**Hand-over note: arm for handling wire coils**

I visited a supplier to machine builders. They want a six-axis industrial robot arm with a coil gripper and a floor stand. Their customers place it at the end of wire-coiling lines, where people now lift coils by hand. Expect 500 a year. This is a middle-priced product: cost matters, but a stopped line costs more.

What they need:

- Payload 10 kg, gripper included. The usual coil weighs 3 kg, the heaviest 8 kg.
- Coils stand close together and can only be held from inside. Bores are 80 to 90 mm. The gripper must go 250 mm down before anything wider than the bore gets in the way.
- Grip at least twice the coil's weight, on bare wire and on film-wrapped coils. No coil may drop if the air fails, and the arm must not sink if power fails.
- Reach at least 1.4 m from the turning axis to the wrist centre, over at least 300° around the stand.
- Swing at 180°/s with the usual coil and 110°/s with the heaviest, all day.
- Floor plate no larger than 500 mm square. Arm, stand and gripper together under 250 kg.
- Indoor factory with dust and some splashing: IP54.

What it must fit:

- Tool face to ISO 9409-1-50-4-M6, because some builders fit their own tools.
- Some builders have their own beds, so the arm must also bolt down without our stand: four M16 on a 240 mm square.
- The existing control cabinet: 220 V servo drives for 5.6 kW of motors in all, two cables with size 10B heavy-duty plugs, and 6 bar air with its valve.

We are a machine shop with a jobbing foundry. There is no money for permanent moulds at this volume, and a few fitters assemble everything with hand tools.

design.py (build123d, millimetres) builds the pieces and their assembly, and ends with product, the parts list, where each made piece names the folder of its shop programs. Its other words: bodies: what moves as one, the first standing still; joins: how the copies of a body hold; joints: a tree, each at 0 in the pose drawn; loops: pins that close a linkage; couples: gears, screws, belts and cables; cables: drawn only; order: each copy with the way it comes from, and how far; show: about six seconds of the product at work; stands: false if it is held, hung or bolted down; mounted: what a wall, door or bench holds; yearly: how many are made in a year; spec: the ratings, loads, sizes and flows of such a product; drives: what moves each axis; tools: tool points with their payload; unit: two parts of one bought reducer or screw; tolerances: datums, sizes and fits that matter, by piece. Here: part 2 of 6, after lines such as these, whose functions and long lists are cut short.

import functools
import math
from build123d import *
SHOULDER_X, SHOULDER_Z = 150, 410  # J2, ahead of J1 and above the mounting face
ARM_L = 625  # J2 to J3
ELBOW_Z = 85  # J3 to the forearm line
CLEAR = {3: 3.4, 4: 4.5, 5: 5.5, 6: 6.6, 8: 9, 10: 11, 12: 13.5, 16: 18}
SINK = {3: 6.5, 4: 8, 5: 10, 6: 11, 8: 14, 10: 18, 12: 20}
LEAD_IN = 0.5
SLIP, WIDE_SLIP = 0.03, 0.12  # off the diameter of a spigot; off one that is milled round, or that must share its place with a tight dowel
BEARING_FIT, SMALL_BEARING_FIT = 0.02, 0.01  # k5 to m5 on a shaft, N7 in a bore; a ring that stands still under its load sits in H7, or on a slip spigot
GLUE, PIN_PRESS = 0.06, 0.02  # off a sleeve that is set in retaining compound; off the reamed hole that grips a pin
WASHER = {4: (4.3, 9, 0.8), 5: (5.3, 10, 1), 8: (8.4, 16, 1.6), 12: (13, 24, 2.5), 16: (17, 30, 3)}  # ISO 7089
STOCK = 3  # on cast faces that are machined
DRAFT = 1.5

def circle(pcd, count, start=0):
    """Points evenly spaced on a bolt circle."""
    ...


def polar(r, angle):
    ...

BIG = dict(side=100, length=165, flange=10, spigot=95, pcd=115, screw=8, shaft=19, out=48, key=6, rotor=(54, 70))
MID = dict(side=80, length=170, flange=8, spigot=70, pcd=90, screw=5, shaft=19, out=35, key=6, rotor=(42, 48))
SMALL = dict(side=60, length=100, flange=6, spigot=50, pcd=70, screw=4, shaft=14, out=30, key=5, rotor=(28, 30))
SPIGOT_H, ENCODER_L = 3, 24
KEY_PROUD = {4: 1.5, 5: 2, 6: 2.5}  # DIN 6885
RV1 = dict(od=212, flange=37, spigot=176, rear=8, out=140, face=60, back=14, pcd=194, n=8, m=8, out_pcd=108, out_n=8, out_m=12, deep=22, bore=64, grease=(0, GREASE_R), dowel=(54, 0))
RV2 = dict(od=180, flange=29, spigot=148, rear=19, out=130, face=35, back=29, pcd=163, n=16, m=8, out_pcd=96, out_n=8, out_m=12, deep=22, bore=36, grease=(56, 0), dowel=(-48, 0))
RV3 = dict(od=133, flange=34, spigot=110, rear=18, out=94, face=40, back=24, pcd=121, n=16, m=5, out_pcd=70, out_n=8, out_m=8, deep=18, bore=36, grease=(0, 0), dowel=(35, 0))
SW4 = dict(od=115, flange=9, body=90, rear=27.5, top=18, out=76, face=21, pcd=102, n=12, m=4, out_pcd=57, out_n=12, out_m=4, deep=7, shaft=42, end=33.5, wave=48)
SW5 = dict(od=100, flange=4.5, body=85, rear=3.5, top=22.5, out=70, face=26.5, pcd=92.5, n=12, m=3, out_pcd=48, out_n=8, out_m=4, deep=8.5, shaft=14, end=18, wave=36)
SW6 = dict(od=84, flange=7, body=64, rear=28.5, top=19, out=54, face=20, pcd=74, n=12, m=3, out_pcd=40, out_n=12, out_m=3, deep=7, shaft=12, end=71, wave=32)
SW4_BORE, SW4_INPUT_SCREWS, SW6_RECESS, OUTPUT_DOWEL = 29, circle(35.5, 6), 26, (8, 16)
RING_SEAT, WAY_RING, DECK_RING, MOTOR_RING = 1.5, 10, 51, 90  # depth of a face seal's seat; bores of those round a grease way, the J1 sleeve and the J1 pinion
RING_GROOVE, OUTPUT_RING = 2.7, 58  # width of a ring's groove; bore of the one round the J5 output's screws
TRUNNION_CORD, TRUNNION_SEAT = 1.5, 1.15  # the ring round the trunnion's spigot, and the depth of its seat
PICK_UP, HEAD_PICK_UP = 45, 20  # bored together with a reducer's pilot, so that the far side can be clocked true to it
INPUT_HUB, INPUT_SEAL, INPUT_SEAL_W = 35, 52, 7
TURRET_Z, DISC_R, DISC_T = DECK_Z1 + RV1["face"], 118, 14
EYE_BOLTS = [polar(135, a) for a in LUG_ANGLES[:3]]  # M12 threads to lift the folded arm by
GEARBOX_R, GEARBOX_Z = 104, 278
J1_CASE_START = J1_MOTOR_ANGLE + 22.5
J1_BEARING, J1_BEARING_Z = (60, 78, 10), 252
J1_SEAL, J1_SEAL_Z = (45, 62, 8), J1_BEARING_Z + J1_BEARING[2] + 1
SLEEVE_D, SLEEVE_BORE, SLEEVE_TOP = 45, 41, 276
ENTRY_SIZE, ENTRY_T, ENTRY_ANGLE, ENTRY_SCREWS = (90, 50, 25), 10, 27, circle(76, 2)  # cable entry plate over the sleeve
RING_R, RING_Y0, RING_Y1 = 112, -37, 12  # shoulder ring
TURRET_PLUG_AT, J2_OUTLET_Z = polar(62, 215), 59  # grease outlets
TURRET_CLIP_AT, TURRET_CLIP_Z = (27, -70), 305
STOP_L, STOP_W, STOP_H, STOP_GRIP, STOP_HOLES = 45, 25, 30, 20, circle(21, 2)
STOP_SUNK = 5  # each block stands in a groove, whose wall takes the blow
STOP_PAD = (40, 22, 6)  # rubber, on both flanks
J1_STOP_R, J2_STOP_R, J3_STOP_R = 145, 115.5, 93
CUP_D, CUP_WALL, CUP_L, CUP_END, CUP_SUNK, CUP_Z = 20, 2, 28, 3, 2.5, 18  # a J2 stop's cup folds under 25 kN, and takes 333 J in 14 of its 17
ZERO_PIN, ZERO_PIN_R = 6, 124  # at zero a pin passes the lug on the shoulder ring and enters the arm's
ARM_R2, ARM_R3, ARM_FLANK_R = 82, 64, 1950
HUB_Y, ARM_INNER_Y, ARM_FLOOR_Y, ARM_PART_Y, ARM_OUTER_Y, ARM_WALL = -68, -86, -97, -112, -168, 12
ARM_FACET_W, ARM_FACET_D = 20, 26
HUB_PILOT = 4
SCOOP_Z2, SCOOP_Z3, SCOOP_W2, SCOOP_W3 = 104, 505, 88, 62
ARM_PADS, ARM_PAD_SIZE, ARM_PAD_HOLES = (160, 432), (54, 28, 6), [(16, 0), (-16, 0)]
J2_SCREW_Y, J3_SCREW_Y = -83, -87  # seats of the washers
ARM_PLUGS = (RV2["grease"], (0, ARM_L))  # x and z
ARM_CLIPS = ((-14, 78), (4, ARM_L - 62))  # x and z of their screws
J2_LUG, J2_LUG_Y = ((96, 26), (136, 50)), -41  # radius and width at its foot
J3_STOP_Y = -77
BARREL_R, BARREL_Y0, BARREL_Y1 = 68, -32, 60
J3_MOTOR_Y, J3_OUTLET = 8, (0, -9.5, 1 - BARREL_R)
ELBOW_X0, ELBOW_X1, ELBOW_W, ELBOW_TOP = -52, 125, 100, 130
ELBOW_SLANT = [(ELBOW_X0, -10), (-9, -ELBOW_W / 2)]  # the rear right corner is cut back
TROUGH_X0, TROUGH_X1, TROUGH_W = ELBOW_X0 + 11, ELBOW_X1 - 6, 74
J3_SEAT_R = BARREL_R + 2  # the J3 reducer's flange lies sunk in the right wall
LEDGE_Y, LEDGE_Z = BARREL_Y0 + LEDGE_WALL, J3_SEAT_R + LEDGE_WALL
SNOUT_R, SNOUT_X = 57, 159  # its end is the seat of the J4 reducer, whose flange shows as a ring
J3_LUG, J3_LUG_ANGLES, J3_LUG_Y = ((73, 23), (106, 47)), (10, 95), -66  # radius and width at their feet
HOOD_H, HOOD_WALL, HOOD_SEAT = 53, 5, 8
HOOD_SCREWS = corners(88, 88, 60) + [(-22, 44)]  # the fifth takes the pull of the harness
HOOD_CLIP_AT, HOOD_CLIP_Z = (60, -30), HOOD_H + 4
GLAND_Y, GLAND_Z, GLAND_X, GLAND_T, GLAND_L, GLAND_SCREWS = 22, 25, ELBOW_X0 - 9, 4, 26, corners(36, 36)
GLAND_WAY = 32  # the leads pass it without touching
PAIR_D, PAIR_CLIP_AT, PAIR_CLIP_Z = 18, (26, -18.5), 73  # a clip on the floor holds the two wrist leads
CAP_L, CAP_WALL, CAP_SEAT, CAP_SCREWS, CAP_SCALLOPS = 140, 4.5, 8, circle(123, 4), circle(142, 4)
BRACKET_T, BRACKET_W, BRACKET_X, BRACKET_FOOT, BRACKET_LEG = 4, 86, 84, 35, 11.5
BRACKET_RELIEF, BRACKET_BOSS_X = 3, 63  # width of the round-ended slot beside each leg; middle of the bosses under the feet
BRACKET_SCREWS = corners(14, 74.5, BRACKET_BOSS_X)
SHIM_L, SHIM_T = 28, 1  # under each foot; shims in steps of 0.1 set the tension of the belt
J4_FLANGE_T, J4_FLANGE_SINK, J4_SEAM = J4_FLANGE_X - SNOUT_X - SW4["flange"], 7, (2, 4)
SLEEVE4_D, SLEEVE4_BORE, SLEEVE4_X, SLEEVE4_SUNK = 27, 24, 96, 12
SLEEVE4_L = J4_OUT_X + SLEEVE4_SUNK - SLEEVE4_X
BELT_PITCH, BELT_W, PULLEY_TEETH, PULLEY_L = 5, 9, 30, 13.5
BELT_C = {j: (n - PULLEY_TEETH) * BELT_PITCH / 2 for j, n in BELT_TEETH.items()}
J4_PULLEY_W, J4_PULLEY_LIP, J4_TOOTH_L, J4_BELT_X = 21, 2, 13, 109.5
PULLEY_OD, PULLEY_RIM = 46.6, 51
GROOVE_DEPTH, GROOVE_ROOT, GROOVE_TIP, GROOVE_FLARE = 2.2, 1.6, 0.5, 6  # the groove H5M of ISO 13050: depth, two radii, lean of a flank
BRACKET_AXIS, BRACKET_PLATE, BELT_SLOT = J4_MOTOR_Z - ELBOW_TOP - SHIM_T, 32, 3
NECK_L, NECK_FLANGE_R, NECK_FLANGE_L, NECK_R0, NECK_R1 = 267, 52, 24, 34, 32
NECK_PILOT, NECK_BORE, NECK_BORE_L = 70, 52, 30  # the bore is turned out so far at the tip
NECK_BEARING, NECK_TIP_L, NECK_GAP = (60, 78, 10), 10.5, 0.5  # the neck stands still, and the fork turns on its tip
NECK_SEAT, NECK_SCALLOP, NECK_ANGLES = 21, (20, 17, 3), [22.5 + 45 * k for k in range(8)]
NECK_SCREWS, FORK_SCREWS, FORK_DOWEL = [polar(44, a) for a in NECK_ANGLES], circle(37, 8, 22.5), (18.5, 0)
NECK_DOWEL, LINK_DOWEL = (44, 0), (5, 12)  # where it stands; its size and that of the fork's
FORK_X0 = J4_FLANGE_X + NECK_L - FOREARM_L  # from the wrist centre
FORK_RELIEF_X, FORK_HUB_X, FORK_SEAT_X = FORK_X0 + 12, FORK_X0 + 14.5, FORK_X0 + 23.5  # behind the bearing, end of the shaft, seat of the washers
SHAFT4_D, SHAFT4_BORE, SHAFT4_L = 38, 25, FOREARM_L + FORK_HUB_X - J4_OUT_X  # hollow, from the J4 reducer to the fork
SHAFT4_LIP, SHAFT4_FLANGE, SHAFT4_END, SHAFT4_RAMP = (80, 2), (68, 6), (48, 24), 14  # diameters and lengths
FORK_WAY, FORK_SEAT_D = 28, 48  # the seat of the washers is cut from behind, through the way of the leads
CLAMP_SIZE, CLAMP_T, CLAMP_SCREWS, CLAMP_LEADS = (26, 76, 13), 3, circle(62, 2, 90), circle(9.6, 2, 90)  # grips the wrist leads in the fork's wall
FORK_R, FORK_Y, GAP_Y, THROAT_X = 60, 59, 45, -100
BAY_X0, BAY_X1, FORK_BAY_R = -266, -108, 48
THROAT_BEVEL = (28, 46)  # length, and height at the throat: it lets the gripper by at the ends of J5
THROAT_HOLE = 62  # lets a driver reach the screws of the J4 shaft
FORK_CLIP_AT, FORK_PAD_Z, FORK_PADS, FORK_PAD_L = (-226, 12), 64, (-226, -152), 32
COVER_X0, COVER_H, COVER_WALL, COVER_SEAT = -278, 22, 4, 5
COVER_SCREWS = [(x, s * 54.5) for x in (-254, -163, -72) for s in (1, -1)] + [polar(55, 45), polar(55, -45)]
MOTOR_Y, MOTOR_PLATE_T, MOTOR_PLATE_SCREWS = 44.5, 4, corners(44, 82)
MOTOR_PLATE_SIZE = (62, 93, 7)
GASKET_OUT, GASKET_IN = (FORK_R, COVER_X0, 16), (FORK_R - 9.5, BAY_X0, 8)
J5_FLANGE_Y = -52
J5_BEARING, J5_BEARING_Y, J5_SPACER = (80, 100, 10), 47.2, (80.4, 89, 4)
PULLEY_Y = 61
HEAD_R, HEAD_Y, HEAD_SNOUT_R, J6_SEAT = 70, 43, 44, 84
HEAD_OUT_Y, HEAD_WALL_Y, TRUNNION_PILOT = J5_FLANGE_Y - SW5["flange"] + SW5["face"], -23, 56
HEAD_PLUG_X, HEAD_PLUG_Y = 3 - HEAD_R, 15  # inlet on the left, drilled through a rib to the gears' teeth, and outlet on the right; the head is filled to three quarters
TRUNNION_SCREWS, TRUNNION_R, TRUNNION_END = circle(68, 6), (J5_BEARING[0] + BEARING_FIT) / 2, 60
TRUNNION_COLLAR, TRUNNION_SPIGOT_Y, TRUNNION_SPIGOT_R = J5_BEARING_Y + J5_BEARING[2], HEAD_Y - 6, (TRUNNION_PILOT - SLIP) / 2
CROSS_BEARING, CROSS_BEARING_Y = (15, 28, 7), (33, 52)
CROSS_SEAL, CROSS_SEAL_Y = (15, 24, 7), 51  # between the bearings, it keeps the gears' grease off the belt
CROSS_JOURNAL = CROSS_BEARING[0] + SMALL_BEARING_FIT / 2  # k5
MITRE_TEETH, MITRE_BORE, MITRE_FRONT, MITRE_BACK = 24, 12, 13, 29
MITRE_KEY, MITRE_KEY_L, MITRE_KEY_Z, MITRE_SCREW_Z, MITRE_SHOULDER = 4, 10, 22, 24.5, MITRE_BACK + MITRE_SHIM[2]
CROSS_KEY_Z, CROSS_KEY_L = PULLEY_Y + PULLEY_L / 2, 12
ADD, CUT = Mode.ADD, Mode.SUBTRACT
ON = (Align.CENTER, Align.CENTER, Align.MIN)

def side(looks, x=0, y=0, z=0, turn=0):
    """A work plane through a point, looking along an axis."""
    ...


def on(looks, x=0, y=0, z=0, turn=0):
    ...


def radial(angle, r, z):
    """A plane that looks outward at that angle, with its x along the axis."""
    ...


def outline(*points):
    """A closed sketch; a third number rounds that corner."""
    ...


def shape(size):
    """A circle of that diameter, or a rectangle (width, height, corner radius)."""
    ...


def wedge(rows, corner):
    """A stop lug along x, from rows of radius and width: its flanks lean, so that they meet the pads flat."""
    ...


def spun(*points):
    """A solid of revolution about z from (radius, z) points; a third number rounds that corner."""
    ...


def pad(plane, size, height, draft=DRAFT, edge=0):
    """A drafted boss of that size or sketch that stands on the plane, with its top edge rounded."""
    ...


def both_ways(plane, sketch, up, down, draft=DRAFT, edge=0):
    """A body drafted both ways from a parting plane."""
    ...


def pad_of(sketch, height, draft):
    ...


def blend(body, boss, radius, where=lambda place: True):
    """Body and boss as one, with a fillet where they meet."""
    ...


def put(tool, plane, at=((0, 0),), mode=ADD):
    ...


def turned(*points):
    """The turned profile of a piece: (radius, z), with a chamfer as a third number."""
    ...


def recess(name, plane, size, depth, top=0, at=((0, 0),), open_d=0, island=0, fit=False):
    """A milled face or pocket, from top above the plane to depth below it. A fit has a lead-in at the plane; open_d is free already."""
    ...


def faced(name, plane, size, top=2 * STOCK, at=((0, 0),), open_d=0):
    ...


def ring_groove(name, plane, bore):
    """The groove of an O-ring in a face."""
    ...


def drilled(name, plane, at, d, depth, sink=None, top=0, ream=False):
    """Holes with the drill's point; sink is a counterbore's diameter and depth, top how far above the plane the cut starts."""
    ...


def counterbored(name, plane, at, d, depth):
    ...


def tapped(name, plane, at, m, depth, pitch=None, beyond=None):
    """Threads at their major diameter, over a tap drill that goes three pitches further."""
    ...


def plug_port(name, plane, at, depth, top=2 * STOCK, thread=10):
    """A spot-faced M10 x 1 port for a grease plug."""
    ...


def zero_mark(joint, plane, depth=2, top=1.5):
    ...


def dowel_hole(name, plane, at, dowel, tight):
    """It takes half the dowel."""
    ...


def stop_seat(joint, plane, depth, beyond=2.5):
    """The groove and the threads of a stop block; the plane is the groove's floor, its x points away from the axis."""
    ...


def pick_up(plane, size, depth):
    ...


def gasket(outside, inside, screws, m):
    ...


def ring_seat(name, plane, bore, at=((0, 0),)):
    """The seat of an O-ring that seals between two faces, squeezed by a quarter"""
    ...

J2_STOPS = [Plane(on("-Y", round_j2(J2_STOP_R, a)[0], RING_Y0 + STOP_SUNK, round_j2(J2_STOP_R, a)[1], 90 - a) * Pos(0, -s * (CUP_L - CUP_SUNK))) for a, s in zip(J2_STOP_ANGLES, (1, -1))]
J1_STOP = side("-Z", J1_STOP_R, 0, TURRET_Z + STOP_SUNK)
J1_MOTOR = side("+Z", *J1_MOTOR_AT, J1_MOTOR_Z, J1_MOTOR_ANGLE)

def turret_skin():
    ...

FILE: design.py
@functools.cache
def turret_room():
    with BuildPart() as room:
        add(spun((0, TURRET_Z - 25), (85, TURRET_Z - 25), (83.5, J1_BEARING_Z, 5), (19, J1_BEARING_Z), (18, GEARBOX_Z + 20), (0, GEARBOX_Z + 20)))
        add(on("+Y", SHOULDER_X, 0, SHOULDER_Z) * spun((0, -60), (71, -60), (70, -19, 3), (61, -19), (60.5, -7, 3), (21, -7), (20.5, 35), (0, 35)))
    return room.part


def make_turret():
    right, left = side("-Y", SHOULDER_X, RING_Y0, SHOULDER_Z), side("+Y", SHOULDER_X, RING_Y1, SHOULDER_Z)
    with BuildPart() as turret:
        add(turret_skin())
        add(turret_room(), mode=CUT)
        faced("seat of the J1 reducer", side("-Z", z=TURRET_Z), 352, open_d=160)
        recess("pilot of the J1 reducer", side("-Z", z=TURRET_Z), RV1["spigot"], RV1["rear"] + 1, open_d=160, fit=True)
        recess("seat of the gear's bearing", side("-Z", z=J1_BEARING_Z), J1_BEARING[1], J1_SEAL_Z - J1_BEARING_Z, open_d=34, fit=True)
        recess("seat of the sleeve's seal", side("-Z", z=J1_SEAL_Z), J1_SEAL[1], J1_SEAL[2], open_d=34, fit=True)
        recess("way of the sleeve", side("-Z", z=J1_SEAL_Z + J1_SEAL[2]), SLEEVE_D + 2, 9, open_d=34)
        tapped("J1 case screws", side("-Z", z=TURRET_Z), [(x, -y) for x, y in circle(RV1["pcd"], RV1["n"], J1_CASE_START)], 8, 15)
        stop_seat("J1", J1_STOP, 19.5)
        zero_mark("J1", side("-Z", 3 - DISC_R, 0, TURRET_Z))
        tapped("lifting threads", side("-Z", z=TURRET_Z), [(x, -y) for x, y in EYE_BOLTS], 12, DISC_T + 5)
        faced("seat of the J1 motor", J1_MOTOR, (112, 112, 12))
        recess("pilot of the J1 motor", J1_MOTOR, BIG["spigot"], SPIGOT_H + RING_SEAT, fit=True)
        recess("room of the pinion", J1_MOTOR.offset(-SPIGOT_H - RING_SEAT), 56, 50)
        tapped("J1 motor screws", J1_MOTOR, circle(BIG["pcd"], 4, 45), 8, 17)
        plug_port("J1 grease outlet", side("+Z", z=GEARBOX_Z - 2), [TURRET_PLUG_AT], 27, 4)
        tapped("entry plate screws", side("+Z", z=GEARBOX_Z, turn=ENTRY_ANGLE), ENTRY_SCREWS, 4, 8)
        tapped("harness clip screw", side("+Z", z=TURRET_CLIP_Z), [TURRET_CLIP_AT], 6, 12)
        faced("seat of the J2 reducer", right, 2 * RING_R + 6, 4, open_d=134)
        recess("pilot of the J2 reducer", right, RV2["spigot"], RV2["rear"] + 1, open_d=134, fit=True)
        recess("room of the J2 carrier", right.offset(-RV2["rear"] - 1), RV2["out"] - 2, 12, open_d=38)
        pick_up(right.offset(-RV2["rear"] - 13), PICK_UP, 6)
        tapped("J2 case screws", right, circle(RV2["pcd"], RV2["n"], 11.25), 8, 17)
        for stop in J2_STOPS:
            faced("seat of a J2 stop", stop.offset(STOP_SUNK), (STOP_L + 15, STOP_W + 28, 10), 18, [(3.5, 0)])
            stop_seat("J2", stop, 17.5)
        faced("seat of the J2 motor", left, 150, 4, open_d=38)
        recess("pilot of the J2 motor", left, BIG["spigot"], SPIGOT_H + 1, open_d=38, fit=True)
        recess("seat of the input seal", left.offset(-SPIGOT_H - 1), INPUT_SEAL, INPUT_SEAL_W + 1, open_d=38, fit=True)
        tapped("J2 motor screws", left, circle(BIG["pcd"], 4, 45), 8, 12, beyond=2.5)
        tapped("J2 grease outlet", left, [(0, -J2_OUTLET_Z)], 10, 10, pitch=1, beyond=10)
        drilled("zero pin", left.offset(-RING_Y1 - 1), [(0, -ZERO_PIN_R)], ZERO_PIN, 29, sink=(10, 4), ream=True)
    return turret.part


# ======== Upper arm
def arm_outline(inset, y):
    """Two round ends and two hollow flanks, all tangent."""
    a, b = ARM_FLANK_R + ARM_R2, ARM_FLANK_R + ARM_R3
    z = (a * a - b * b + ARM_L ** 2) / (2 * ARM_L)
    x, r2, r3 = math.sqrt(a * a - z * z), ARM_R2 - inset, ARM_R3 - inset
    low, high = (x * r2 / a, z * r2 / a), (x * r3 / b, ARM_L + (z - ARM_L) * r3 / b)
    with BuildSketch() as sketch:
        with BuildLine():
            for s in (1, -1):
                ThreePointArc((s * low[0], low[1]), (s * (x - ARM_FLANK_R - inset), z), (s * high[0], high[1]))
            ThreePointArc(low, (0, -r2), (-low[0], low[1]))
            ThreePointArc(high, (0, ARM_L + r3), (-high[0], high[1]))
        make_face()
    return side("-Y", y=y) * sketch.sketch


def across(*points):
    """A (y, z) profile drawn right across x."""
    return side("+X", -150) * pad_of(outline(*points), 300, 0)


@functools.cache
def arm_pattern():
    """The arm before its scoops are taken out."""
    hub = HUB_Y + STOCK
    with BuildPart() as skin:
        loft([arm_outline(i, y) for i, y in ((2.5, hub), (0, ARM_PART_Y), (1, ARM_OUTER_Y + ARM_FACET_D), (ARM_FACET_W + 1, ARM_OUTER_Y))], ruled=True)
        for y, r in ((ARM_OUTER_Y, 7), (ARM_OUTER_Y + ARM_FACET_D, 16)):
            fillet(skin.edges().filter_by(lambda e: abs(e.bounding_box().min.Y - y) + abs(e.bounding_box().max.Y - y) < 0.1), r)
        add(across((-40, 30), (hub + 0.5, 50), (ARM_INNER_Y, 190, 400), (ARM_INNER_Y, ARM_L - 125, 150), (hub + 0.5, ARM_L - 52), (-40, ARM_L - 40)), mode=CUT)
        fillet(skin.edges().filter_by(lambda e: e.bounding_box().min.Y > ARM_INNER_Y - 1 and e.bounding_box().size.X < 60 + 110 * (e.bounding_box().size.Z > 20)), 2.5)
        for z in ARM_PADS:
            add(pad(side("-Y", 0, ARM_OUTER_Y + 6, z), ARM_PAD_SIZE, 12, 8, 1))
        add(pad(side("+Y", y=ARM_INNER_Y, turn=-90), wedge(J2_LUG, 5), J2_LUG_Y - ARM_INNER_Y, 2, 1.5))
        add(pad(side("+Y", 0, ARM_INNER_Y - 4, ARM_L - J3_STOP_R), (STOP_W + 25, STOP_L + 6, 7), J3_STOP_Y - ARM_INNER_Y + 6, 5))
    return skin.part


@functools.cache
def arm_room():
    """The hollow and the two scoops that open it."""
    lip, low, high = ARM_OUTER_Y + 7, SCOOP_Z2 - 8, SCOOP_Z3 + 8
    with BuildPart() as room:
        loft([arm_outline(i, y) for i, y in ((ARM_WALL + 1, ARM_FLOOR_Y), (ARM_WALL - 1, ARM_PART_Y), (ARM_WALL, ARM_OUTER_Y + ARM_FACET_D + 4), (ARM_WALL + 14, ARM_OUTER_Y + ARM_WALL))], ruled=True)
        add(across((-190, low), (lip, low, 6), (ARM_FLOOR_Y - 3, -25, 120), (ARM_FLOOR_Y - 3, -100), (-190, -100)))
        add(across((-190, high), (-190, ARM_L + 85), (ARM_FLOOR_Y - 3, ARM_L + 85), (ARM_FLOOR_Y - 3, ARM_L + 5, 100), (lip, high, 6)))
        for z, w in ((SCOOP_Z2 - 25, SCOOP_W2), (SCOOP_Z3 + 25, SCOOP_W3)):  # the outer wall ends in an arch
            add(pad(side("-Y", 0, ARM_OUTER_Y + 24, z), (w, 50, 18), 46, 0))
    return room.part


J3_STOP = side("+Y", 0, J3_STOP_Y - STOP_SUNK, ARM_L - J3_STOP_R, 90)


def make_upper_arm():
    with BuildPart() as arm:
        add(arm_pattern())
        add(arm_room(), mode=CUT)
        for name, z, unit, face, seat in (("J2", 0, RV2, 188, J2_SCREW_Y), ("J3", ARM_L, RV3, 180, J3_SCREW_Y)):
            holes = circle(unit["out_pcd"], unit["out_n"], 22.5)
            faced(name + " hub", side("+Y", 0, HUB_Y, z), face, 4)
            recess(name + " pilot", side("+Y", 0, HUB_Y, z), unit["out"], HUB_PILOT, fit=True)
            drilled(name + " output screws", side("+Y", 0, HUB_Y - HUB_PILOT, z), holes, CLEAR[unit["out_m"]], HUB_Y - HUB_PILOT - ARM_FLOOR_Y + 1)
            counterbored("seats of the " + name + " output screws", side("-Y", 0, ARM_FLOOR_Y, z), holes, WASHER[unit["out_m"]][1] + 1, seat - ARM_FLOOR_Y)
            ring_seat(name + " grease way", side("+Y", 0, HUB_Y - HUB_PILOT, z), WAY_RING, [unit["grease"]])
            dowel_hole(name + " dowel", side("+Y", 0, HUB_Y - HUB_PILOT, z), [unit["dowel"]], OUTPUT_DOWEL, True)
        faced("seat of the J3 stop", J3_STOP.offset(STOP_SUNK), (STOP_L + 10, STOP_W + 36, 6), 13)
        stop_seat("J3", J3_STOP, 18.5)
        drilled("zero pin", side("+Y", y=J2_LUG_Y), [(0, -ZERO_PIN_R)], ZERO_PIN, 14, ream=True)
        x, z = polar(ARM_R3 - 5, J3_LUG_ANGLES[1])
        zero_mark("J3", side("+Y", x, HUB_Y, ARM_L + z, -J3_LUG_ANGLES[1]))
        plug_port("grease inlets", side("-Y", y=ARM_FLOOR_Y + 1), ARM_PLUGS, HUB_Y - ARM_FLOOR_Y, 2)
        tapped("conduit clip screws", side("-Y", y=ARM_FLOOR_Y), ARM_CLIPS, 6, 13.5, beyond=2)
        for z in ARM_PADS:
            faced("service pad", side("-Y", 0, ARM_OUTER_Y - 4, z), (66, 40, 10), 3)
            tapped("service threads", side("-Y", 0, ARM_OUTER_Y - 4, z), ARM_PAD_HOLES, 6, 9)
    return arm.part


def make_stop_block():
    with BuildPart() as block:
        Box(STOP_L, STOP_W, STOP_H, align=ON)
        drilled("screws", side("+Z", z=STOP_H), STOP_HOLES, CLEAR[10], STOP_H + 1, sink=(SINK[10], STOP_H - STOP_GRIP))
    return block.part


def make_buffer_block():  # a stop block with a seat for the cup
    with BuildPart() as block:
        add(make_stop_block())
        recess("seat of the cup", side("+Y", 0, STOP_W / 2, CUP_Z), CUP_D + 0.1, CUP_SUNK)
    return block.part


def make_crush_cup():  # its open end stands in the block
    r = CUP_D / 2
    with BuildPart() as cup:
        turned((r - CUP_WALL, 0), (r, 0, 0.3), (r, CUP_L, 0.3), (0, CUP_L), (0, CUP_L - CUP_END), (r - CUP_WALL, CUP_L - CUP_END))
    return cup.part


def make_cup_pad():
    with BuildPart() as rubber:
        Cylinder(CUP_D / 2 - 0.5, STOP_PAD[2], align=ON)
    return rubber.part


def make_stop_pad():
    with BuildPart() as rubber:
        extrude(shape((*STOP_PAD[:2], 3)), STOP_PAD[2])
    return rubber.part


# ======== Elbow
def elbow_slant(inset):
    """What is taken off the rear right corner, so much further in."""
    (x0, y0), (x1, y1) = ELBOW_SLANT
    return Pos(0.7 * inset, 0.7 * inset, 10) * pad_of(outline((x0 - 8, y0 + 40), (x0 - 1, y0, 19), (x1, y1 - 1, 19), (x1 + 40, y1 - 8), (x0 - 40, y1 - 40)), ELBOW_TOP + 30, 0)


@functools.cache
def elbow_skin():
    right, left, top = BARREL_Y0 - STOCK, BARREL_Y1 + STOCK, ELBOW_TOP + STOCK + 1
    with BuildPart() as box:
        add(both_ways(side("-Y"), outline((ELBOW_X0 - 1, top), (ELBOW_X0 - 1, 20), (40, -46), (ELBOW_X1 + 1, 26, 30), (ELBOW_X1 + 1, top)), ELBOW_W / 2, ELBOW_W / 2, 1, 0))
        fillet(box.edges().filter_by(lambda e: abs(e.center().Y) > ELBOW_W / 2 - 0.1 and e.center().Z < top - 5), 9)
    barrel = on("+Y") * spun((0, right), (BARREL_R - 0.2, right), (BARREL_R + 1, 0), (BARREL_R - 0.2, left), (0, left))
    with BuildPart() as skin:
        add(blend(box.part, barrel, 6, lambda place: place.Y > right + 1))
        add(elbow_slant(0) - barrel, mode=CUT)
        add(on("+X", z=ELBOW_Z) * spun((0, ELBOW_X1 - 30), (SNOUT_R - 16, ELBOW_X1 - 30), (SNOUT_R, ELBOW_X1 + 6, 20), (SNOUT_R, SNOUT_X + 1.5), (0, SNOUT_X + 7)))
        for angle in J3_LUG_ANGLES:
            add(pad(side("-Y", turn=angle), wedge(J3_LUG, 5), -J3_LUG_Y, 1, 1.5))
    return skin.part


def elbow_trough(floor, right, top):
    """The trough under the hood, over that floor, from its left wall to y = right."""
    with BuildPart() as trough:
        extrude(side("-Y", y=TROUGH_W / 2) * outline((TROUGH_X0, top), *floor, (TROUGH_X1, 35, 20), (TROUGH_X1, top)), TROUGH_W / 2 - right)
        fillet(trough.faces().filter_by(Axis.Y).edges().filter_by(lambda e: e.center().Z < top - 1), 5)
    return trough.part


@functools.cache
def elbow_room():
    top = ELBOW_TOP + 22
    with BuildPart() as trough:
        add(elbow_trough([(TROUGH_X0, 70, 10), (41, 70, 40), (75, -1, 7)], LEDGE_Y, top))
        add(elbow_trough([(TROUGH_X0, LEDGE_Z, 10), (44, LEDGE_Z, 70), (86, 8, 7)], -TROUGH_W / 2, top))  # over the ledge
        add(elbow_slant(7.5), mode=CUT)
        add(pad(side("+Z", PAIR_CLIP_AT[0], PAIR_CLIP_AT[1] + 8, 60), (18, 36, 6), PAIR_CLIP_Z + 2 - 60, 3), mode=CUT)  # boss of the lead clip
        for s in (1, -1):  # bosses of the motor bracket
            add(pad(side("+Z", BRACKET_BOSS_X, s * 42, 60), (32, 20, 6), top, 0), mode=CUT)
    with BuildPart() as room:
        add(trough.part)
        add(on("+X", z=ELBOW_Z) * spun((0, 110), (33, 110), (33.5, 133.5), (42, 133.5, 2), (42, SNOUT_X + 25), (0, SNOUT_X + 25)))
        add(on("+Y") * spun((0, -72), (53, -72), (51.5, -16, 3), (44, -16), (43.5, -9, 3), (20, -9), (20, J3_MOTOR_Y + 2), (54, J3_MOTOR_Y + 2, 3), (55.5, BARREL_Y1 + 22), (0, BARREL_Y1 + 22)))
        add(pad(side("+Z", -12, 23.5, 40), (36, 25, 9), 40, 0))  # way of the J3 motor's leads
    return room.part


def make_elbow_housing():
    right, left, front = side("-Y", y=BARREL_Y0), side("+Y", y=J3_MOTOR_Y), side("+X", SNOUT_X, 0, ELBOW_Z)
    top = side("+Z", z=ELBOW_TOP)
    with BuildPart() as elbow:
        add(elbow_skin())
        add(elbow_room(), mode=CUT)
        faced("seat of the J3 reducer", right, 2 * J3_SEAT_R, 20, open_d=98)
        recess("pilot of the J3 reducer", right, RV3["spigot"], RV3["rear"] + 1, open_d=84, fit=True)
        recess("room of the J3 carrier", right.offset(-RV3["rear"] - 1), RV3["out"] - 2, 7, open_d=36)
        pick_up(right.offset(-RV3["rear"] - 8), PICK_UP, 4)
        tapped("J3 case screws", right, circle(RV3["pcd"], RV3["n"], 11.25), 5, 14)
        faced("seat of the cap", side("+Y", y=BARREL_Y1), 2 * BARREL_R + 8, 4, open_d=104)
        faced("seat of the J3 motor", left, 106, 3, open_d=36)
        recess("pilot of the J3 motor", left, MID["spigot"], SPIGOT_H + 0.5, open_d=36, fit=True)
        recess("seat of the input seal", left.offset(-SPIGOT_H - 0.5), INPUT_SEAL, INPUT_SEAL_W + 0.5, open_d=36, fit=True)
        tapped("J3 motor screws", left, circle(MID["pcd"], 4, 45), 5, 9.5, beyond=1.5)
        tapped("cap screws", side("+Y", y=BARREL_Y1), CAP_SCREWS, 4, 10)
        zero_mark("J3", Plane(on("-Y", y=J3_LUG_Y, turn=J3_LUG_ANGLES[1]) * Pos(J3_LUG[0][0] + 4, 0)))
        faced("seat of the J4 reducer", front, 2 * SNOUT_R + 8, 6, open_d=80)
        recess("pilot of the J4 reducer", front, SW4["body"], SW4["rear"] + 1.5, open_d=62, fit=True)
        tapped("J4 case screws", front, circle(SW4["pcd"], SW4["n"], 15), 4, 12.5)
        faced("seat of the hood", side("+Z", (ELBOW_X0 + ELBOW_X1) / 2 - 4, 0, ELBOW_TOP), (ELBOW_X1 - ELBOW_X0 + 12, 130, 10), 14)
        tapped("hood screws", top, HOOD_SCREWS, 4, 10)
        tapped("bracket screws", top, BRACKET_SCREWS, 4, 11)
        faced("seat of the lead clip", side("+Z", PAIR_CLIP_AT[0], PAIR_CLIP_AT[1] + 8, PAIR_CLIP_Z), (22, 40, 9), 4)
        tapped("lead clip screw", side("+Z", z=PAIR_CLIP_Z), [PAIR_CLIP_AT], 5, 11)
        plug_port("J3 grease outlet", side("-Z", *J3_OUTLET), [(0, 0)], 24, 4)
    return elbow.part


@functools.cache
def cap_body(wall):
    """The cap over the J3 motor along z, with four scallops for its screws; with a wall, its room."""
    r, end, z0 = BARREL_R - wall, CAP_L - wall, -2 - 3 * bool(wall)
    with BuildPart() as cap:
        add(spun((0, z0), (r - 2.5 * bool(wall), z0), (r - 1.5 - 2.5 * bool(wall), 60, 150), (r - 11, end, 12 - wall), (0, end)))
        for x, y in CAP_SCALLOPS:
            add(Pos(x, y) * spun((0, CAP_SEAT + 2 - 20 * bool(wall)), (16 + wall, CAP_SEAT + 2 - 20 * bool(wall), 2), (25 + wall, CAP_L + 5), (0, CAP_L + 5)), mode=CUT)
    return cap.part


def make_elbow_cap():
    with BuildPart() as cap:
        add(cap_body(0))
        add(cap_body(CAP_WALL), mode=CUT)
        faced("rim", side("-Z"), 2 * BARREL_R + 8, 3, open_d=90)
        faced("seats of the screws", side("+Z", z=CAP_SEAT), 28, 3, CAP_SCALLOPS)
        drilled("screws", side("-Z"), CAP_SCREWS, CLEAR[4], CAP_SEAT + 3)
    return cap.part


def make_cap_gasket():
    return gasket(shape(2 * BARREL_R), shape(2 * BARREL_R - 24), CAP_SCREWS, 4)


def hood_outline(inset):
    w = ELBOW_W / 2
    with BuildSketch() as sketch:
        add(outline(*[(*p, 19) for p in [(ELBOW_X0, w), *ELBOW_SLANT, (ELBOW_X1, -w), (ELBOW_X1, w)]]))
        if inset:
            offset(amount=-inset)
    return sketch.sketch


@functools.cache
def hood_body(wall):
    """The hood over the J4 motor, standing on z = 0; with a wall, its room."""
    z0 = -2 - 3 * bool(wall)
    with BuildPart() as hood:
        extrude(Pos(0, 0, z0) * hood_outline(wall), HOOD_H - wall - z0, taper=DRAFT)
        fillet(hood.edges().group_by(Axis.Z)[-1], 12 - wall)
        for x, y in HOOD_SCREWS:
            add(Pos(x, y * 1.1) * spun((0, HOOD_SEAT + 1 - 20 * bool(wall)), (9.5 + wall, HOOD_SEAT + 1 - 20 * bool(wall), 1), (12 + wall, HOOD_H + 5), (0, HOOD_H + 5)), mode=CUT)
        if wall:  # the boss of the conduit clip, inside
            add(pad(side("-Z", *HOOD_CLIP_AT, HOOD_H), 18, 10, 8, 2), mode=CUT)
        else:  # the bosses of the conduit gland and the conduit clip
            add(pad(side("+Z", GLAND_X + 10, GLAND_Y, z0), (30, 52, 4), GLAND_Z + 26, edge=2))
            add(pad(side("+Z", *HOOD_CLIP_AT, HOOD_H - 3), 22, HOOD_CLIP_Z - HOOD_H + 4.5, 5, 1))
    return hood.part


def make_elbow_hood():
    back = side("-X", GLAND_X, GLAND_Y, GLAND_Z)
    with BuildPart() as hood:
        add(hood_body(0))
        add(hood_body(HOOD_WALL), mode=CUT)
        faced("rim", side("-Z", (ELBOW_X0 + ELBOW_X1) / 2 - 3), (ELBOW_X1 - ELBOW_X0 + 22, ELBOW_W + 16, 10))
        drilled("screws", side("+Z", z=HOOD_SEAT + 1), HOOD_SCREWS, CLEAR[4], HOOD_SEAT + 4, sink=(SINK[4], 1))
        faced("seat of the conduit clip", side("+Z", z=HOOD_CLIP_Z), 26, 3, [HOOD_CLIP_AT])
        tapped("conduit clip screw", side("+Z", z=HOOD_CLIP_Z), [HOOD_CLIP_AT], 6, 9.5, beyond=1.5)
        faced("seat of the gland", back, (70, 80, 10))
        recess("way of the harness", back, GLAND_WAY, 26)
        tapped("gland screws", back, GLAND_SCREWS, 4, 9, beyond=1.5)
    return hood.part


def make_hood_gasket():
    with BuildSketch() as window:
        add(hood_outline(HOOD_WALL + 1.5))
        with Locations(*HOOD_SCREWS):
            Circle(6, mode=CUT)
    return gasket(hood_outline(0), window.sketch, HOOD_SCREWS, 4)


def bracket_face():
    """The upright of the J4 motor bracket, with a tongue between its two legs."""
    w, leg, low, high = BRACKET_W / 2, BRACKET_W / 2 - BRACKET_LEG, BRACKET_AXIS - BRACKET_PLATE, BRACKET_AXIS + BRACKET_PLATE
    tongue, end = leg - BRACKET_RELIEF, 2.5 * BRACKET_T - BRACKET_RELIEF / 2
    half = [(tongue, low, 3), (tongue, end), (leg, end), (leg, 2 * BRACKET_T), (w, 2 * BRACKET_T), (w, BRACKET_AXIS + 10, 6), (leg, high, 6)]
    with BuildSketch() as face:
        add(outline(*half, *[(-x, *rest) for x, *rest in half[::-1]]))
        with Locations(*[(s * (tongue + leg) / 2, end) for s in (1, -1)]):
            Circle(BRACKET_RELIEF / 2, mode=CUT)
        with Locations((0, BRACKET_AXIS)):
            Circle(SMALL["spigot"] / 2 + 0.15, mode=CUT)
    return face.sketch


def make_j4_motor_bracket():  # the origin lies on the feet's underside, below the motor's face
    t = BRACKET_T
    with BuildPart() as bracket:
        extrude(side("+X") * bracket_face(), t, dir=(1, 0, 0))
        for y in (BRACKET_W / 2, BRACKET_LEG - BRACKET_W / 2):
            extrude(side("-Y", y=y) * outline((-BRACKET_FOOT, 0), (t, 0, 2 * t), (t, 2 * t + 1), (0, 2 * t + 1), (0, t, t), (-BRACKET_FOOT, t)), BRACKET_LEG)
        with Locations(*[(x - BRACKET_X, y) for x, y in BRACKET_SCREWS]):
            Cylinder(CLEAR[4] / 2, t, align=ON, mode=CUT)
        tapped("motor screws", side("+X", t, 0, BRACKET_AXIS), circle(SMALL["pcd"], 4, 45), 4, t + 2)
    return bracket.part

def make_bracket_shim():
    with BuildPart() as shim:
        extrude(shape((SHIM_L, BRACKET_LEG, 2)), SHIM_T)
        with Locations(*circle(math.dist(*BRACKET_SCREWS[:2]), 2)):
            Hole(CLEAR[4] / 2)
    return shim.part


def groove_flank(inset=0):
    """Where root, flank and tip of a pulley's groove end, so far in from its wall; the groove opens toward +x."""
    middle, crest = Vector(PULLEY_OD / 2 - GROOVE_DEPTH + GROOVE_ROOT, 0), PULLEY_OD / 2 - GROOVE_TIP
    way, normal = Vector(polar(1, GROOVE_FLARE)), Vector(polar(1, GROOVE_FLARE + 90))
    aside = middle.dot(normal) + GROOVE_ROOT + GROOVE_TIP
    tip = normal * aside + way * math.sqrt(crest ** 2 - aside ** 2)
    return middle + normal * (GROOVE_ROOT - inset), tip - normal * (GROOVE_TIP + inset), tip * (PULLEY_OD / 2 + inset) / crest


def pulley_grooves(z0, z1):
    sides = [[Vector(p.X, s * p.Y) for p in groove_flank()] for s in (1, -1)]
    with BuildSketch() as groove:
        with BuildLine():
            for root, flank_end, rim in sides:
                Line(root, flank_end)
                TangentArc(flank_end, rim, tangent=flank_end - root)
            ThreePointArc(sides[0][0], (PULLEY_OD / 2 - GROOVE_DEPTH, 0), sides[1][0])
            Polyline(sides[0][2], sides[0][2] * 1.05, sides[1][2] * 1.05, sides[1][2])
        make_face()
    with Locations((0, 0, z0)), PolarLocations(0, PULLEY_TEETH):
        add(pad_of(groove.sketch, z1 - z0, 0), mode=CUT)


def make_j4_pulley():
    r, bore, pilot = PULLEY_OD / 2, SW4_BORE / 2, SW4["shaft"] / 2
    with BuildPart() as pulley:
        turned((bore, 0), (pilot, 0), (pilot, -J4_PULLEY_LIP, LEAD_IN), (r, -J4_PULLEY_LIP, 0.3), (r, J4_PULLEY_W, 0.3), (bore, J4_PULLEY_W, 0.3))
        drilled("screws", side("+Z", z=J4_PULLEY_W), SW4_INPUT_SCREWS, CLEAR[3], J4_PULLEY_W + 1)
        pulley_grooves(J4_PULLEY_W - J4_TOOTH_L, J4_PULLEY_W)
    return pulley.part


def make_j4_flange():  # z runs forward from the reducer's flange; it stands still, and carries the neck
    t, pilot, room, (deep, wide) = J4_FLANGE_T, SW4["body"] / 2, SHAFT4_LIP[0] / 2 + 1, J4_SEAM
    body_end, lip_end = SW4["top"] - SW4["flange"] + 0.5, SW4["face"] - SW4["flange"] + SHAFT4_LIP[1] + 1
    with BuildPart() as flange:
        turned((pilot, 0, LEAD_IN), (SNOUT_R - deep, 0), (SNOUT_R - deep, wide), (SNOUT_R, wide, 0.5), (SNOUT_R, t, 1), (NECK_PILOT / 2, t, LEAD_IN),
               (NECK_PILOT / 2, lip_end), (room, lip_end), (room, body_end), (pilot, body_end))
        drilled("case screws", side("+Z", z=t), circle(SW4["pcd"], SW4["n"], 15), CLEAR[4], t + 1, sink=(SINK[4], J4_FLANGE_SINK))
        tapped("neck screws", side("+Z", z=t), NECK_SCREWS, 6, 10.5, beyond=1.5)
        dowel_hole("dowel", side("+Z", z=t), [NECK_DOWEL], LINK_DOWEL, True)
    return flange.part


def make_j4_shaft():  # z runs forward from the reducer's output; slim between its ends, so that the neck takes the bending
    (lip, lip_l), (flange, t), (end, end_l) = SHAFT4_LIP, SHAFT4_FLANGE, SHAFT4_END
    r, bore, pilot, spigot, length = SHAFT4_D / 2, SHAFT4_BORE / 2, SW4["out"] / 2, (end - SLIP) / 2, SHAFT4_L
    with BuildPart() as shaft:
        turned((SLEEVE4_D / 2, 0, LEAD_IN), (pilot, 0), (pilot, -lip_l, LEAD_IN), (lip / 2, -lip_l), (lip / 2, lip_l), (flange / 2, lip_l), (flange / 2, t, 0.5), (r + 3, t), (r, t + 6),
               (r, length - end_l - SHAFT4_RAMP), (spigot, length - end_l), (spigot, length, LEAD_IN), (bore, length, 1), (bore, SLEEVE4_SUNK), (SLEEVE4_D / 2, SLEEVE4_SUNK))
        drilled("output screws", side("-Z"), output_holes(SW4), CLEAR[4], t + 1)
        tapped("fork screws", side("+Z", z=length), FORK_SCREWS, 5, 12.5)
        dowel_hole("dowel", side("+Z", z=length), [FORK_DOWEL], LINK_DOWEL, True)
    return shaft.part


def make_j4_sleeve():  # z runs back from its seat in the shaft
    r, bore = (SLEEVE4_D - GLUE) / 2, SLEEVE4_BORE / 2
    with BuildPart() as sleeve:
        turned((bore, 0, 0.5), (r, 0, 0.3), (r, SLEEVE4_L, 0.3), (bore, SLEEVE4_L, 0.5))
    return sleeve.part


# ======== Forearm
@functools.cache
def neck_skin():
    end = NECK_L + NECK_TIP_L
    with BuildPart() as skin:
        add(spun((0, -9.5), (NECK_FLANGE_R - 0.5, -4.5), (NECK_FLANGE_R, NECK_FLANGE_L, 5), (NECK_R0 + 3, NECK_FLANGE_L + 5, 6), (NECK_R0, NECK_FLANGE_L + 30, 100), (NECK_R1, end + 1.5), (0, end + 4.5)))
    return skin.part


@functools.cache
def neck_room():
    r, step = NECK_BORE / 2, NECK_L + NECK_TIP_L - NECK_BORE_L
    with BuildPart() as room:
        add(spun((0, -35), (r, -35), (r, step), (r - 2.5, step + 8), (r - 2.5, NECK_L + 45), (0, NECK_L + 45)))
    return room.part


NECK_TIP = [((NECK_BEARING[0] - SLIP) / 2 - LEAD_IN, 0), ((NECK_BEARING[0] - SLIP) / 2, -LEAD_IN), ((NECK_BEARING[0] - SLIP) / 2, -NECK_TIP_L - NECK_GAP), (NECK_R1 + 2, -NECK_TIP_L - NECK_GAP)]
NECK_MOUTH = [(NECK_BORE / 2 + LEAD_IN, 0), (NECK_BORE / 2, -LEAD_IN), (NECK_BORE / 2, -NECK_BORE_L)]


def make_forearm_neck():
    root, tip = side("-Z"), side("+Z", z=NECK_L + NECK_TIP_L)
    with BuildPart() as neck:
        add(neck_skin())
        add(neck_room(), mode=CUT)
        faced("end of the pilot", root.offset(3.5), 2 * NECK_FLANGE_R + 8, 5, open_d=46)
        recess("flange and its pilot", root.offset(3.5), 2 * NECK_FLANGE_R + 8, 3.5, island=NECK_PILOT - WIDE_SLIP, fit=True)
        for angle in NECK_ANGLES:
            recess("scallop of a flange screw", radial(angle, NECK_FLANGE_R, NECK_SEAT + NECK_SCALLOP[0] / 2), NECK_SCALLOP, 14, 1)
        drilled("flange screws", root, NECK_SCREWS, CLEAR[6], NECK_SEAT + 1)
        dowel_hole("dowel of the flange", root, [NECK_DOWEL], LINK_DOWEL, False)
        put(spun((0, STOCK + 2), (0, -NECK_BORE_L), *NECK_MOUTH[::-1], *NECK_TIP, (NECK_R1 + 2, STOCK + 2)), tip, mode=CUT)  # turned: the bearing's seat and the bore
        zero_mark("J4", radial(NECK_ANGLES[1], NECK_R1, NECK_L - 9), 1)
    return neck.part


def d_outline(r, x0, corner):
    """The fork's side view: round about the wrist centre, square at x0."""
    with BuildSketch() as sketch:
        with BuildLine():
            Polyline((0, r), (x0, r), (x0, -r), (0, -r))
            ThreePointArc((0, -r), (r, 0), (0, r))
        make_face()
        fillet(sketch.vertices().group_by(Axis.X)[0], corner)
    return sketch.sketch


@functools.cache
def fork_skin():
    """The fork before its cheeks are parted."""
    y = FORK_Y + 2
    with BuildPart() as skin:
        add(both_ways(side("-Y"), d_outline(FORK_R + 1.5, FORK_X0 - STOCK, 22), y, y))
        for s in (1, -1):  # it narrows toward the neck
            extrude(side("+Z", z=-80) * outline((FORK_X0 - 10, s * 38), (COVER_X0 + 2, s * (y + 4)), (FORK_X0 - 10, s * (y + 4))), 160, mode=CUT)
        for x in FORK_PADS:  # two service pads on top, and one below
            half = FORK_PAD_L / 2
            add(both_ways(side("-Y", x), outline((-half - 6, 50), (half + 6, 50), (half, FORK_PAD_Z + 2, 3), (-half, FORK_PAD_Z + 2, 3)), 24, 24, 2, 1.5))
        add(both_ways(side("-Y"), outline((-274, -50), (-270, -FORK_PAD_Z - 2, 3), (-196, -FORK_PAD_Z - 2, 3), (-188, -50)), 24, 24, 2, 1.5))
    return skin.part


@functools.cache
def fork_room():
    """The motor bay, the gap between the cheeks and the holes that open them."""
    with BuildPart() as room:
        add(both_ways(side("-Y", (BAY_X0 + BAY_X1) / 2), shape((BAY_X1 - BAY_X0, 2 * FORK_BAY_R, 8)), 80, 80, 0))
        for joint, s in (("J5", -1), ("J6", 1)):  # bosses of the motor plates
            for x, z in MOTOR_PLATE_SCREWS:
                add(pad(side("+Y" if s > 0 else "-Y", x - BELT_C[joint], s * 26, z * 1.12), (16, 22, 5), MOTOR_Y + 2 - 26, 0), mode=CUT)
        extrude(side("+Z", z=-85) * outline((THROAT_X, -GAP_Y, 8), (85, -GAP_Y), (85, GAP_Y), (THROAT_X, GAP_Y, 8)), 170)
        long, low = THROAT_BEVEL
        for s in (1, -1):
            add(both_ways(side("-Y"), outline((THROAT_X + 12, s * (low - 7)), (THROAT_X + 12, s * 85), (THROAT_X - long, s * 85), (THROAT_X - long, s * (FORK_R + 2))), GAP_Y - 2, GAP_Y - 2, 0, 4))
        add(pad(side("+X", BAY_X1 - 5), THROAT_HOLE, 20, 0))
        add(pad(side("+X", FORK_X0 - 25), FORK_WAY - 5, 62, 0))
        add(pad(side("+X", FORK_X0 - 25), NECK_BEARING[1] - 10, 25 + NECK_TIP_L - 1.5, 0))
        add(pad(side("+Y", y=GAP_Y - 5), 86, 40, 0))
        add(pad(side("-Y", y=5 - GAP_Y), SW5["body"] - 7, 40, 0))
    return room.part


def make_wrist_fork():
    right, left, back = side("-Y", y=-FORK_Y), side("+Y", y=FORK_Y), side("-X", FORK_X0)
    with BuildPart() as fork:
        add(fork_skin())
        add(fork_room(), mode=CUT)
        for joint, face, looks, s in (("J5", right, "-Y", -1), ("J6", left, "+Y", 1)):
            plate = side(looks, -BELT_C[joint], s * MOTOR_Y)
            faced("cover face", Plane(face.location * Pos(-115, 0)), (370, 140, 10), 3)
            tapped("cover screws", face, COVER_SCREWS, 4, 11, beyond=1.5)
            faced("seat of the " + joint + " motor plate", plate, (66, 2 * FORK_BAY_R - 1, 6), 3)
            tapped(joint + " motor plate screws", plate, MOTOR_PLATE_SCREWS, 4, 10)
        recess("room of the J5 reducer's flange", right, SW5["od"] + 1, FORK_Y + J5_FLANGE_Y, open_d=74)
        recess("pilot of the J5 reducer", side("-Y", y=J5_FLANGE_Y), SW5["body"], 9, open_d=74, fit=True)
        tapped("J5 case screws", side("-Y", y=J5_FLANGE_Y), circle(SW5["pcd"], SW5["n"]), 3, 9)
        recess("seat of the trunnion bearing", left, J5_BEARING[1], FORK_Y - GAP_Y + 1, open_d=82, fit=True)
        faced("back", back, (100, 140, 10), 4)
        recess("seat of the neck bearing", back, NECK_BEARING[1] - BEARING_FIT, NECK_TIP_L, open_d=20, fit=True)
        recess("room of its inner ring", back.offset(-NECK_TIP_L), NECK_BEARING[1] - 5, FORK_RELIEF_X - FORK_X0 - NECK_TIP_L, open_d=20)
        recess("pilot of the J4 shaft", side("-X", FORK_RELIEF_X), SHAFT4_END[0], FORK_HUB_X - FORK_RELIEF_X, open_d=20, fit=True)
        drilled("shaft screws", side("-X", FORK_HUB_X), FORK_SCREWS, CLEAR[5], FORK_SEAT_X - FORK_HUB_X + 1)
        dowel_hole("dowel", side("-X", FORK_HUB_X), [FORK_DOWEL], LINK_DOWEL, False)
        recess("way of the leads", side("-X", FORK_HUB_X), FORK_WAY, BAY_X0 - FORK_HUB_X + 1, open_d=20)
        counterbored("seat of the shaft screws", side("+X", BAY_X0), [(0, 0)], FORK_SEAT_D, BAY_X0 - FORK_SEAT_X)
        tapped("clamp screws", side("-X", FORK_RELIEF_X), CLAMP_SCREWS, 5, BAY_X0 - FORK_RELIEF_X + 2, beyond=1.5)
        zero_mark("J4", Plane(on("-X", FORK_X0, turn=-NECK_ANGLES[1]) * Pos(NECK_BEARING[1] / 2 + 10, 0)), 1.5, 0)
        faced("service pads", side("+Z", z=FORK_PAD_Z), (FORK_PAD_L + 20, 64, 10), 3, [(x, 0) for x in FORK_PADS])
        tapped("conduit clip screw", side("+Z", z=FORK_PAD_Z), [FORK_CLIP_AT], 6, 12, beyond=2)
        zero_mark("J5", side("+Z", 0, -GAP_Y - 1, FORK_R, 90), 1.5, 2.5)
    return fork.part


@functools.cache
def cover_body(hollow):
    """The crowned side cover along z, or its room; rows of inset at the sides, inset at the back, and height."""
    rows = ((11, 12, -5), (11.5, 12.5, 4), (31.5, 21, COVER_H - COVER_WALL)) if hollow else ((0, 0, -2), (0.3, 0.3, 5), (30, 16, COVER_H))
    with BuildPart() as cover:
        loft([Pos(0, 0, z) * d_outline(FORK_R - i, COVER_X0 + back, 16 - i / 4) for i, back, z in rows], ruled=True)
        if not hollow:
            for z, r in ((5, 4), (COVER_H, 6)):
                fillet(cover.edges().filter_by(lambda e: abs(e.bounding_box().min.Z - z) + abs(e.bounding_box().max.Z - z) < 0.1), r)
    return cover.part


def make_fork_cover():
    with BuildPart() as cover:
        add(cover_body(False))
        add(cover_body(True), mode=CUT)
        faced("rim", side("-Z", -109), (356, 138, 10), 3)
        drilled("screws", side("+Z", z=12), COVER_SCREWS, CLEAR[4], 15, sink=(SINK[4], 12 - COVER_SEAT))
    return cover.part


def make_cover_gasket():
    return gasket(d_outline(*GASKET_OUT), d_outline(*GASKET_IN), COVER_SCREWS, 4)


def make_motor_plate():
    with BuildPart() as plate:
        with BuildSketch():
            RectangleRounded(*MOTOR_PLATE_SIZE)
            Circle(SMALL["spigot"] / 2 + 0.15, mode=CUT)
            with Locations(*MOTOR_PLATE_SCREWS):  # the slots tension the belt
                SlotCenterToCenter(BELT_SLOT, CLEAR[4], mode=CUT)
        extrude(amount=MOTOR_PLATE_T)
        tapped("motor screws", side("+Z", z=MOTOR_PLATE_T), circle(SMALL["pcd"], 4, 45), 4, MOTOR_PLATE_T + 2)
    return plate.part


# ======== Wrist
@functools.cache
def head_skin():
    y = HEAD_Y + 2
    with BuildPart() as skin:
        add(on("+Y") * spun((0, -y - 3.9), (30, -y - 3.9, 340), (HEAD_R - 7, 1 - y), (HEAD_R - 1, -y + 14, 20), (HEAD_R, 0, 200), (HEAD_R - 1, y - 14, 20), (HEAD_R - 7, y - 1), (30, y + 3.9, 340), (0, y + 3.9)))
        add(on("-Z") * spun((0, 10), (HEAD_SNOUT_R, 10), (HEAD_SNOUT_R, J6_SEAT + 1.5), (0, J6_SEAT + 5.5)))
    return skin.part


@functools.cache
def head_room():
    with BuildPart() as room:
        add(on("+Y") * spun((0, HEAD_WALL_Y + 2), (HEAD_R - 12, HEAD_WALL_Y + 1, 14), (HEAD_R - 12, HEAD_Y - 16, 14), (25, HEAD_Y - 16, 3), (25, HEAD_Y + 25), (0, HEAD_Y + 25)))
        add(on("-Z") * spun((0, 0), (21, 0), (22, 40), (28, 50, 4), (29, J6_SEAT + 25), (0, J6_SEAT + 25)))
        add(pad(side("-Y", -45, HEAD_Y - 14), (42, 20, 8), HEAD_Y - 14 - HEAD_PLUG_Y + 8, 4, 3), mode=CUT)  # rib of the grease way
    return room.part


def make_wrist_head():
    right, left, end = side("-Y", y=-HEAD_Y), side("+Y", y=HEAD_Y), side("-Z", z=-J6_SEAT)
    with BuildPart() as head:
        add(head_skin())
        add(head_room(), mode=CUT)
        for face in (right, left):
            faced("side", face, 184, 7)
        recess("room of the J5 reducer", right, SW5["body"] + 3, HEAD_Y + HEAD_OUT_Y - 3)
        recess("pilot of the J5 output", side("-Y", y=HEAD_OUT_Y - 3), SW5["out"], 3, fit=True)
        zero_mark("J5", side("-Y", HEAD_R - 2, -HEAD_Y), 4, 0)
        drilled("J5 output screws", side("-Y", y=HEAD_OUT_Y), output_holes(SW5), CLEAR[4], 12)
        ring_groove("groove of the J5 output's ring", side("-Y", y=HEAD_OUT_Y), OUTPUT_RING)
        recess("pick-up bore", side("-Y", y=HEAD_OUT_Y), HEAD_PICK_UP, 11, fit=True)
        recess("seat of the trunnion's ring", left, TRUNNION_PILOT + 4, TRUNNION_SEAT, open_d=44)
        recess("pilot of the trunnion", left.offset(-TRUNNION_SEAT), TRUNNION_PILOT, 9 - TRUNNION_SEAT, open_d=44, fit=True)
        recess("gear room", left.offset(-9), TRUNNION_PILOT - 0.5, HEAD_Y - HEAD_WALL_Y - 9)
        tapped("trunnion screws", left, TRUNNION_SCREWS, 4, 11)
        faced("seat of the J6 reducer", end, 2 * HEAD_SNOUT_R + 8, 5, open_d=52)
        recess("pilot of the J6 reducer", end, SW6["body"], SW6["rear"] + 1.5, open_d=40, fit=True)
        tapped("J6 case screws", end, circle(SW6["pcd"], SW6["n"], 15), 3, 8)
        zero_mark("J6", side("-Z", -HEAD_SNOUT_R - 4, 0, -J6_SEAT), 4, 0)
        plug_port("grease inlet and outlet", side("-X", HEAD_PLUG_X), circle(2 * HEAD_PLUG_Y, 2), 18, thread=15.5)
        drilled("grease way", side("-X", HEAD_PLUG_X), [(HEAD_PLUG_Y, 0)], 6, 2 - HEAD_PLUG_X - TRUNNION_PILOT / 2)
    return head.part


def make_trunnion():  # z is the fork's y
    r, seat, seal, (inner, outer) = TRUNNION_R, CROSS_BEARING[1] / 2, CROSS_SEAL[1] / 2, CROSS_BEARING_Y
    with BuildPart() as trunnion:
        turned((seat, inner, LEAD_IN), (19, inner, 0.5), (19, TRUNNION_SPIGOT_Y), (TRUNNION_SPIGOT_R, TRUNNION_SPIGOT_Y, LEAD_IN), (TRUNNION_SPIGOT_R, HEAD_Y), (r, HEAD_Y, LEAD_IN), (r, TRUNNION_COLLAR),
               (r + 2.5, TRUNNION_COLLAR), (r + 2.5, TRUNNION_END, 0.3), (seat, TRUNNION_END, LEAD_IN), (seat, outer), (seal, outer, LEAD_IN), (seal, inner + CROSS_BEARING[2]), (seat, inner + CROSS_BEARING[2]))
        drilled("screws", side("+Z", z=TRUNNION_END), TRUNNION_SCREWS, CLEAR[4], TRUNNION_END - HEAD_Y + 1, sink=(SINK[4], 6))
    return trunnion.part


def make_trunnion_spacer():  # shuts the bearing's inner ring in against the collar
    bore, outside, t = J5_SPACER
    with BuildPart() as spacer:
        Cylinder(outside / 2, t, align=ON)
        Hole(bore / 2)
    return spacer.part


def make_cross_shaft():  # z is the fork's y
    gear, journal, pulley, end = MITRE_BORE / 2 - SLIP / 2, CROSS_JOURNAL / 2, SMALL["shaft"] / 2 - SLIP / 2, PULLEY_Y + PULLEY_L
    with BuildPart() as shaft:
        turned((0, MITRE_FRONT), (gear, MITRE_FRONT, LEAD_IN), (gear, MITRE_SHOULDER), (9, MITRE_SHOULDER), (9, CROSS_BEARING_Y[0]), (journal, CROSS_BEARING_Y[0]), (journal, PULLEY_Y - 1.8), (pulley, PULLEY_Y - 0.3), (pulley, end, LEAD_IN), (0, end))
        recess("keyseat of the pulley", side("+X", SMALL["shaft"] / 2, 0, CROSS_KEY_Z), (5, CROSS_KEY_L, 2.5), 3)
        recess("keyseat of the gear", side("+X", MITRE_BORE / 2, 0, MITRE_KEY_Z), (MITRE_KEY, MITRE_KEY_L, MITRE_KEY / 2), MITRE_KEY - KEY_PROUD[MITRE_KEY])
    return shaft.part
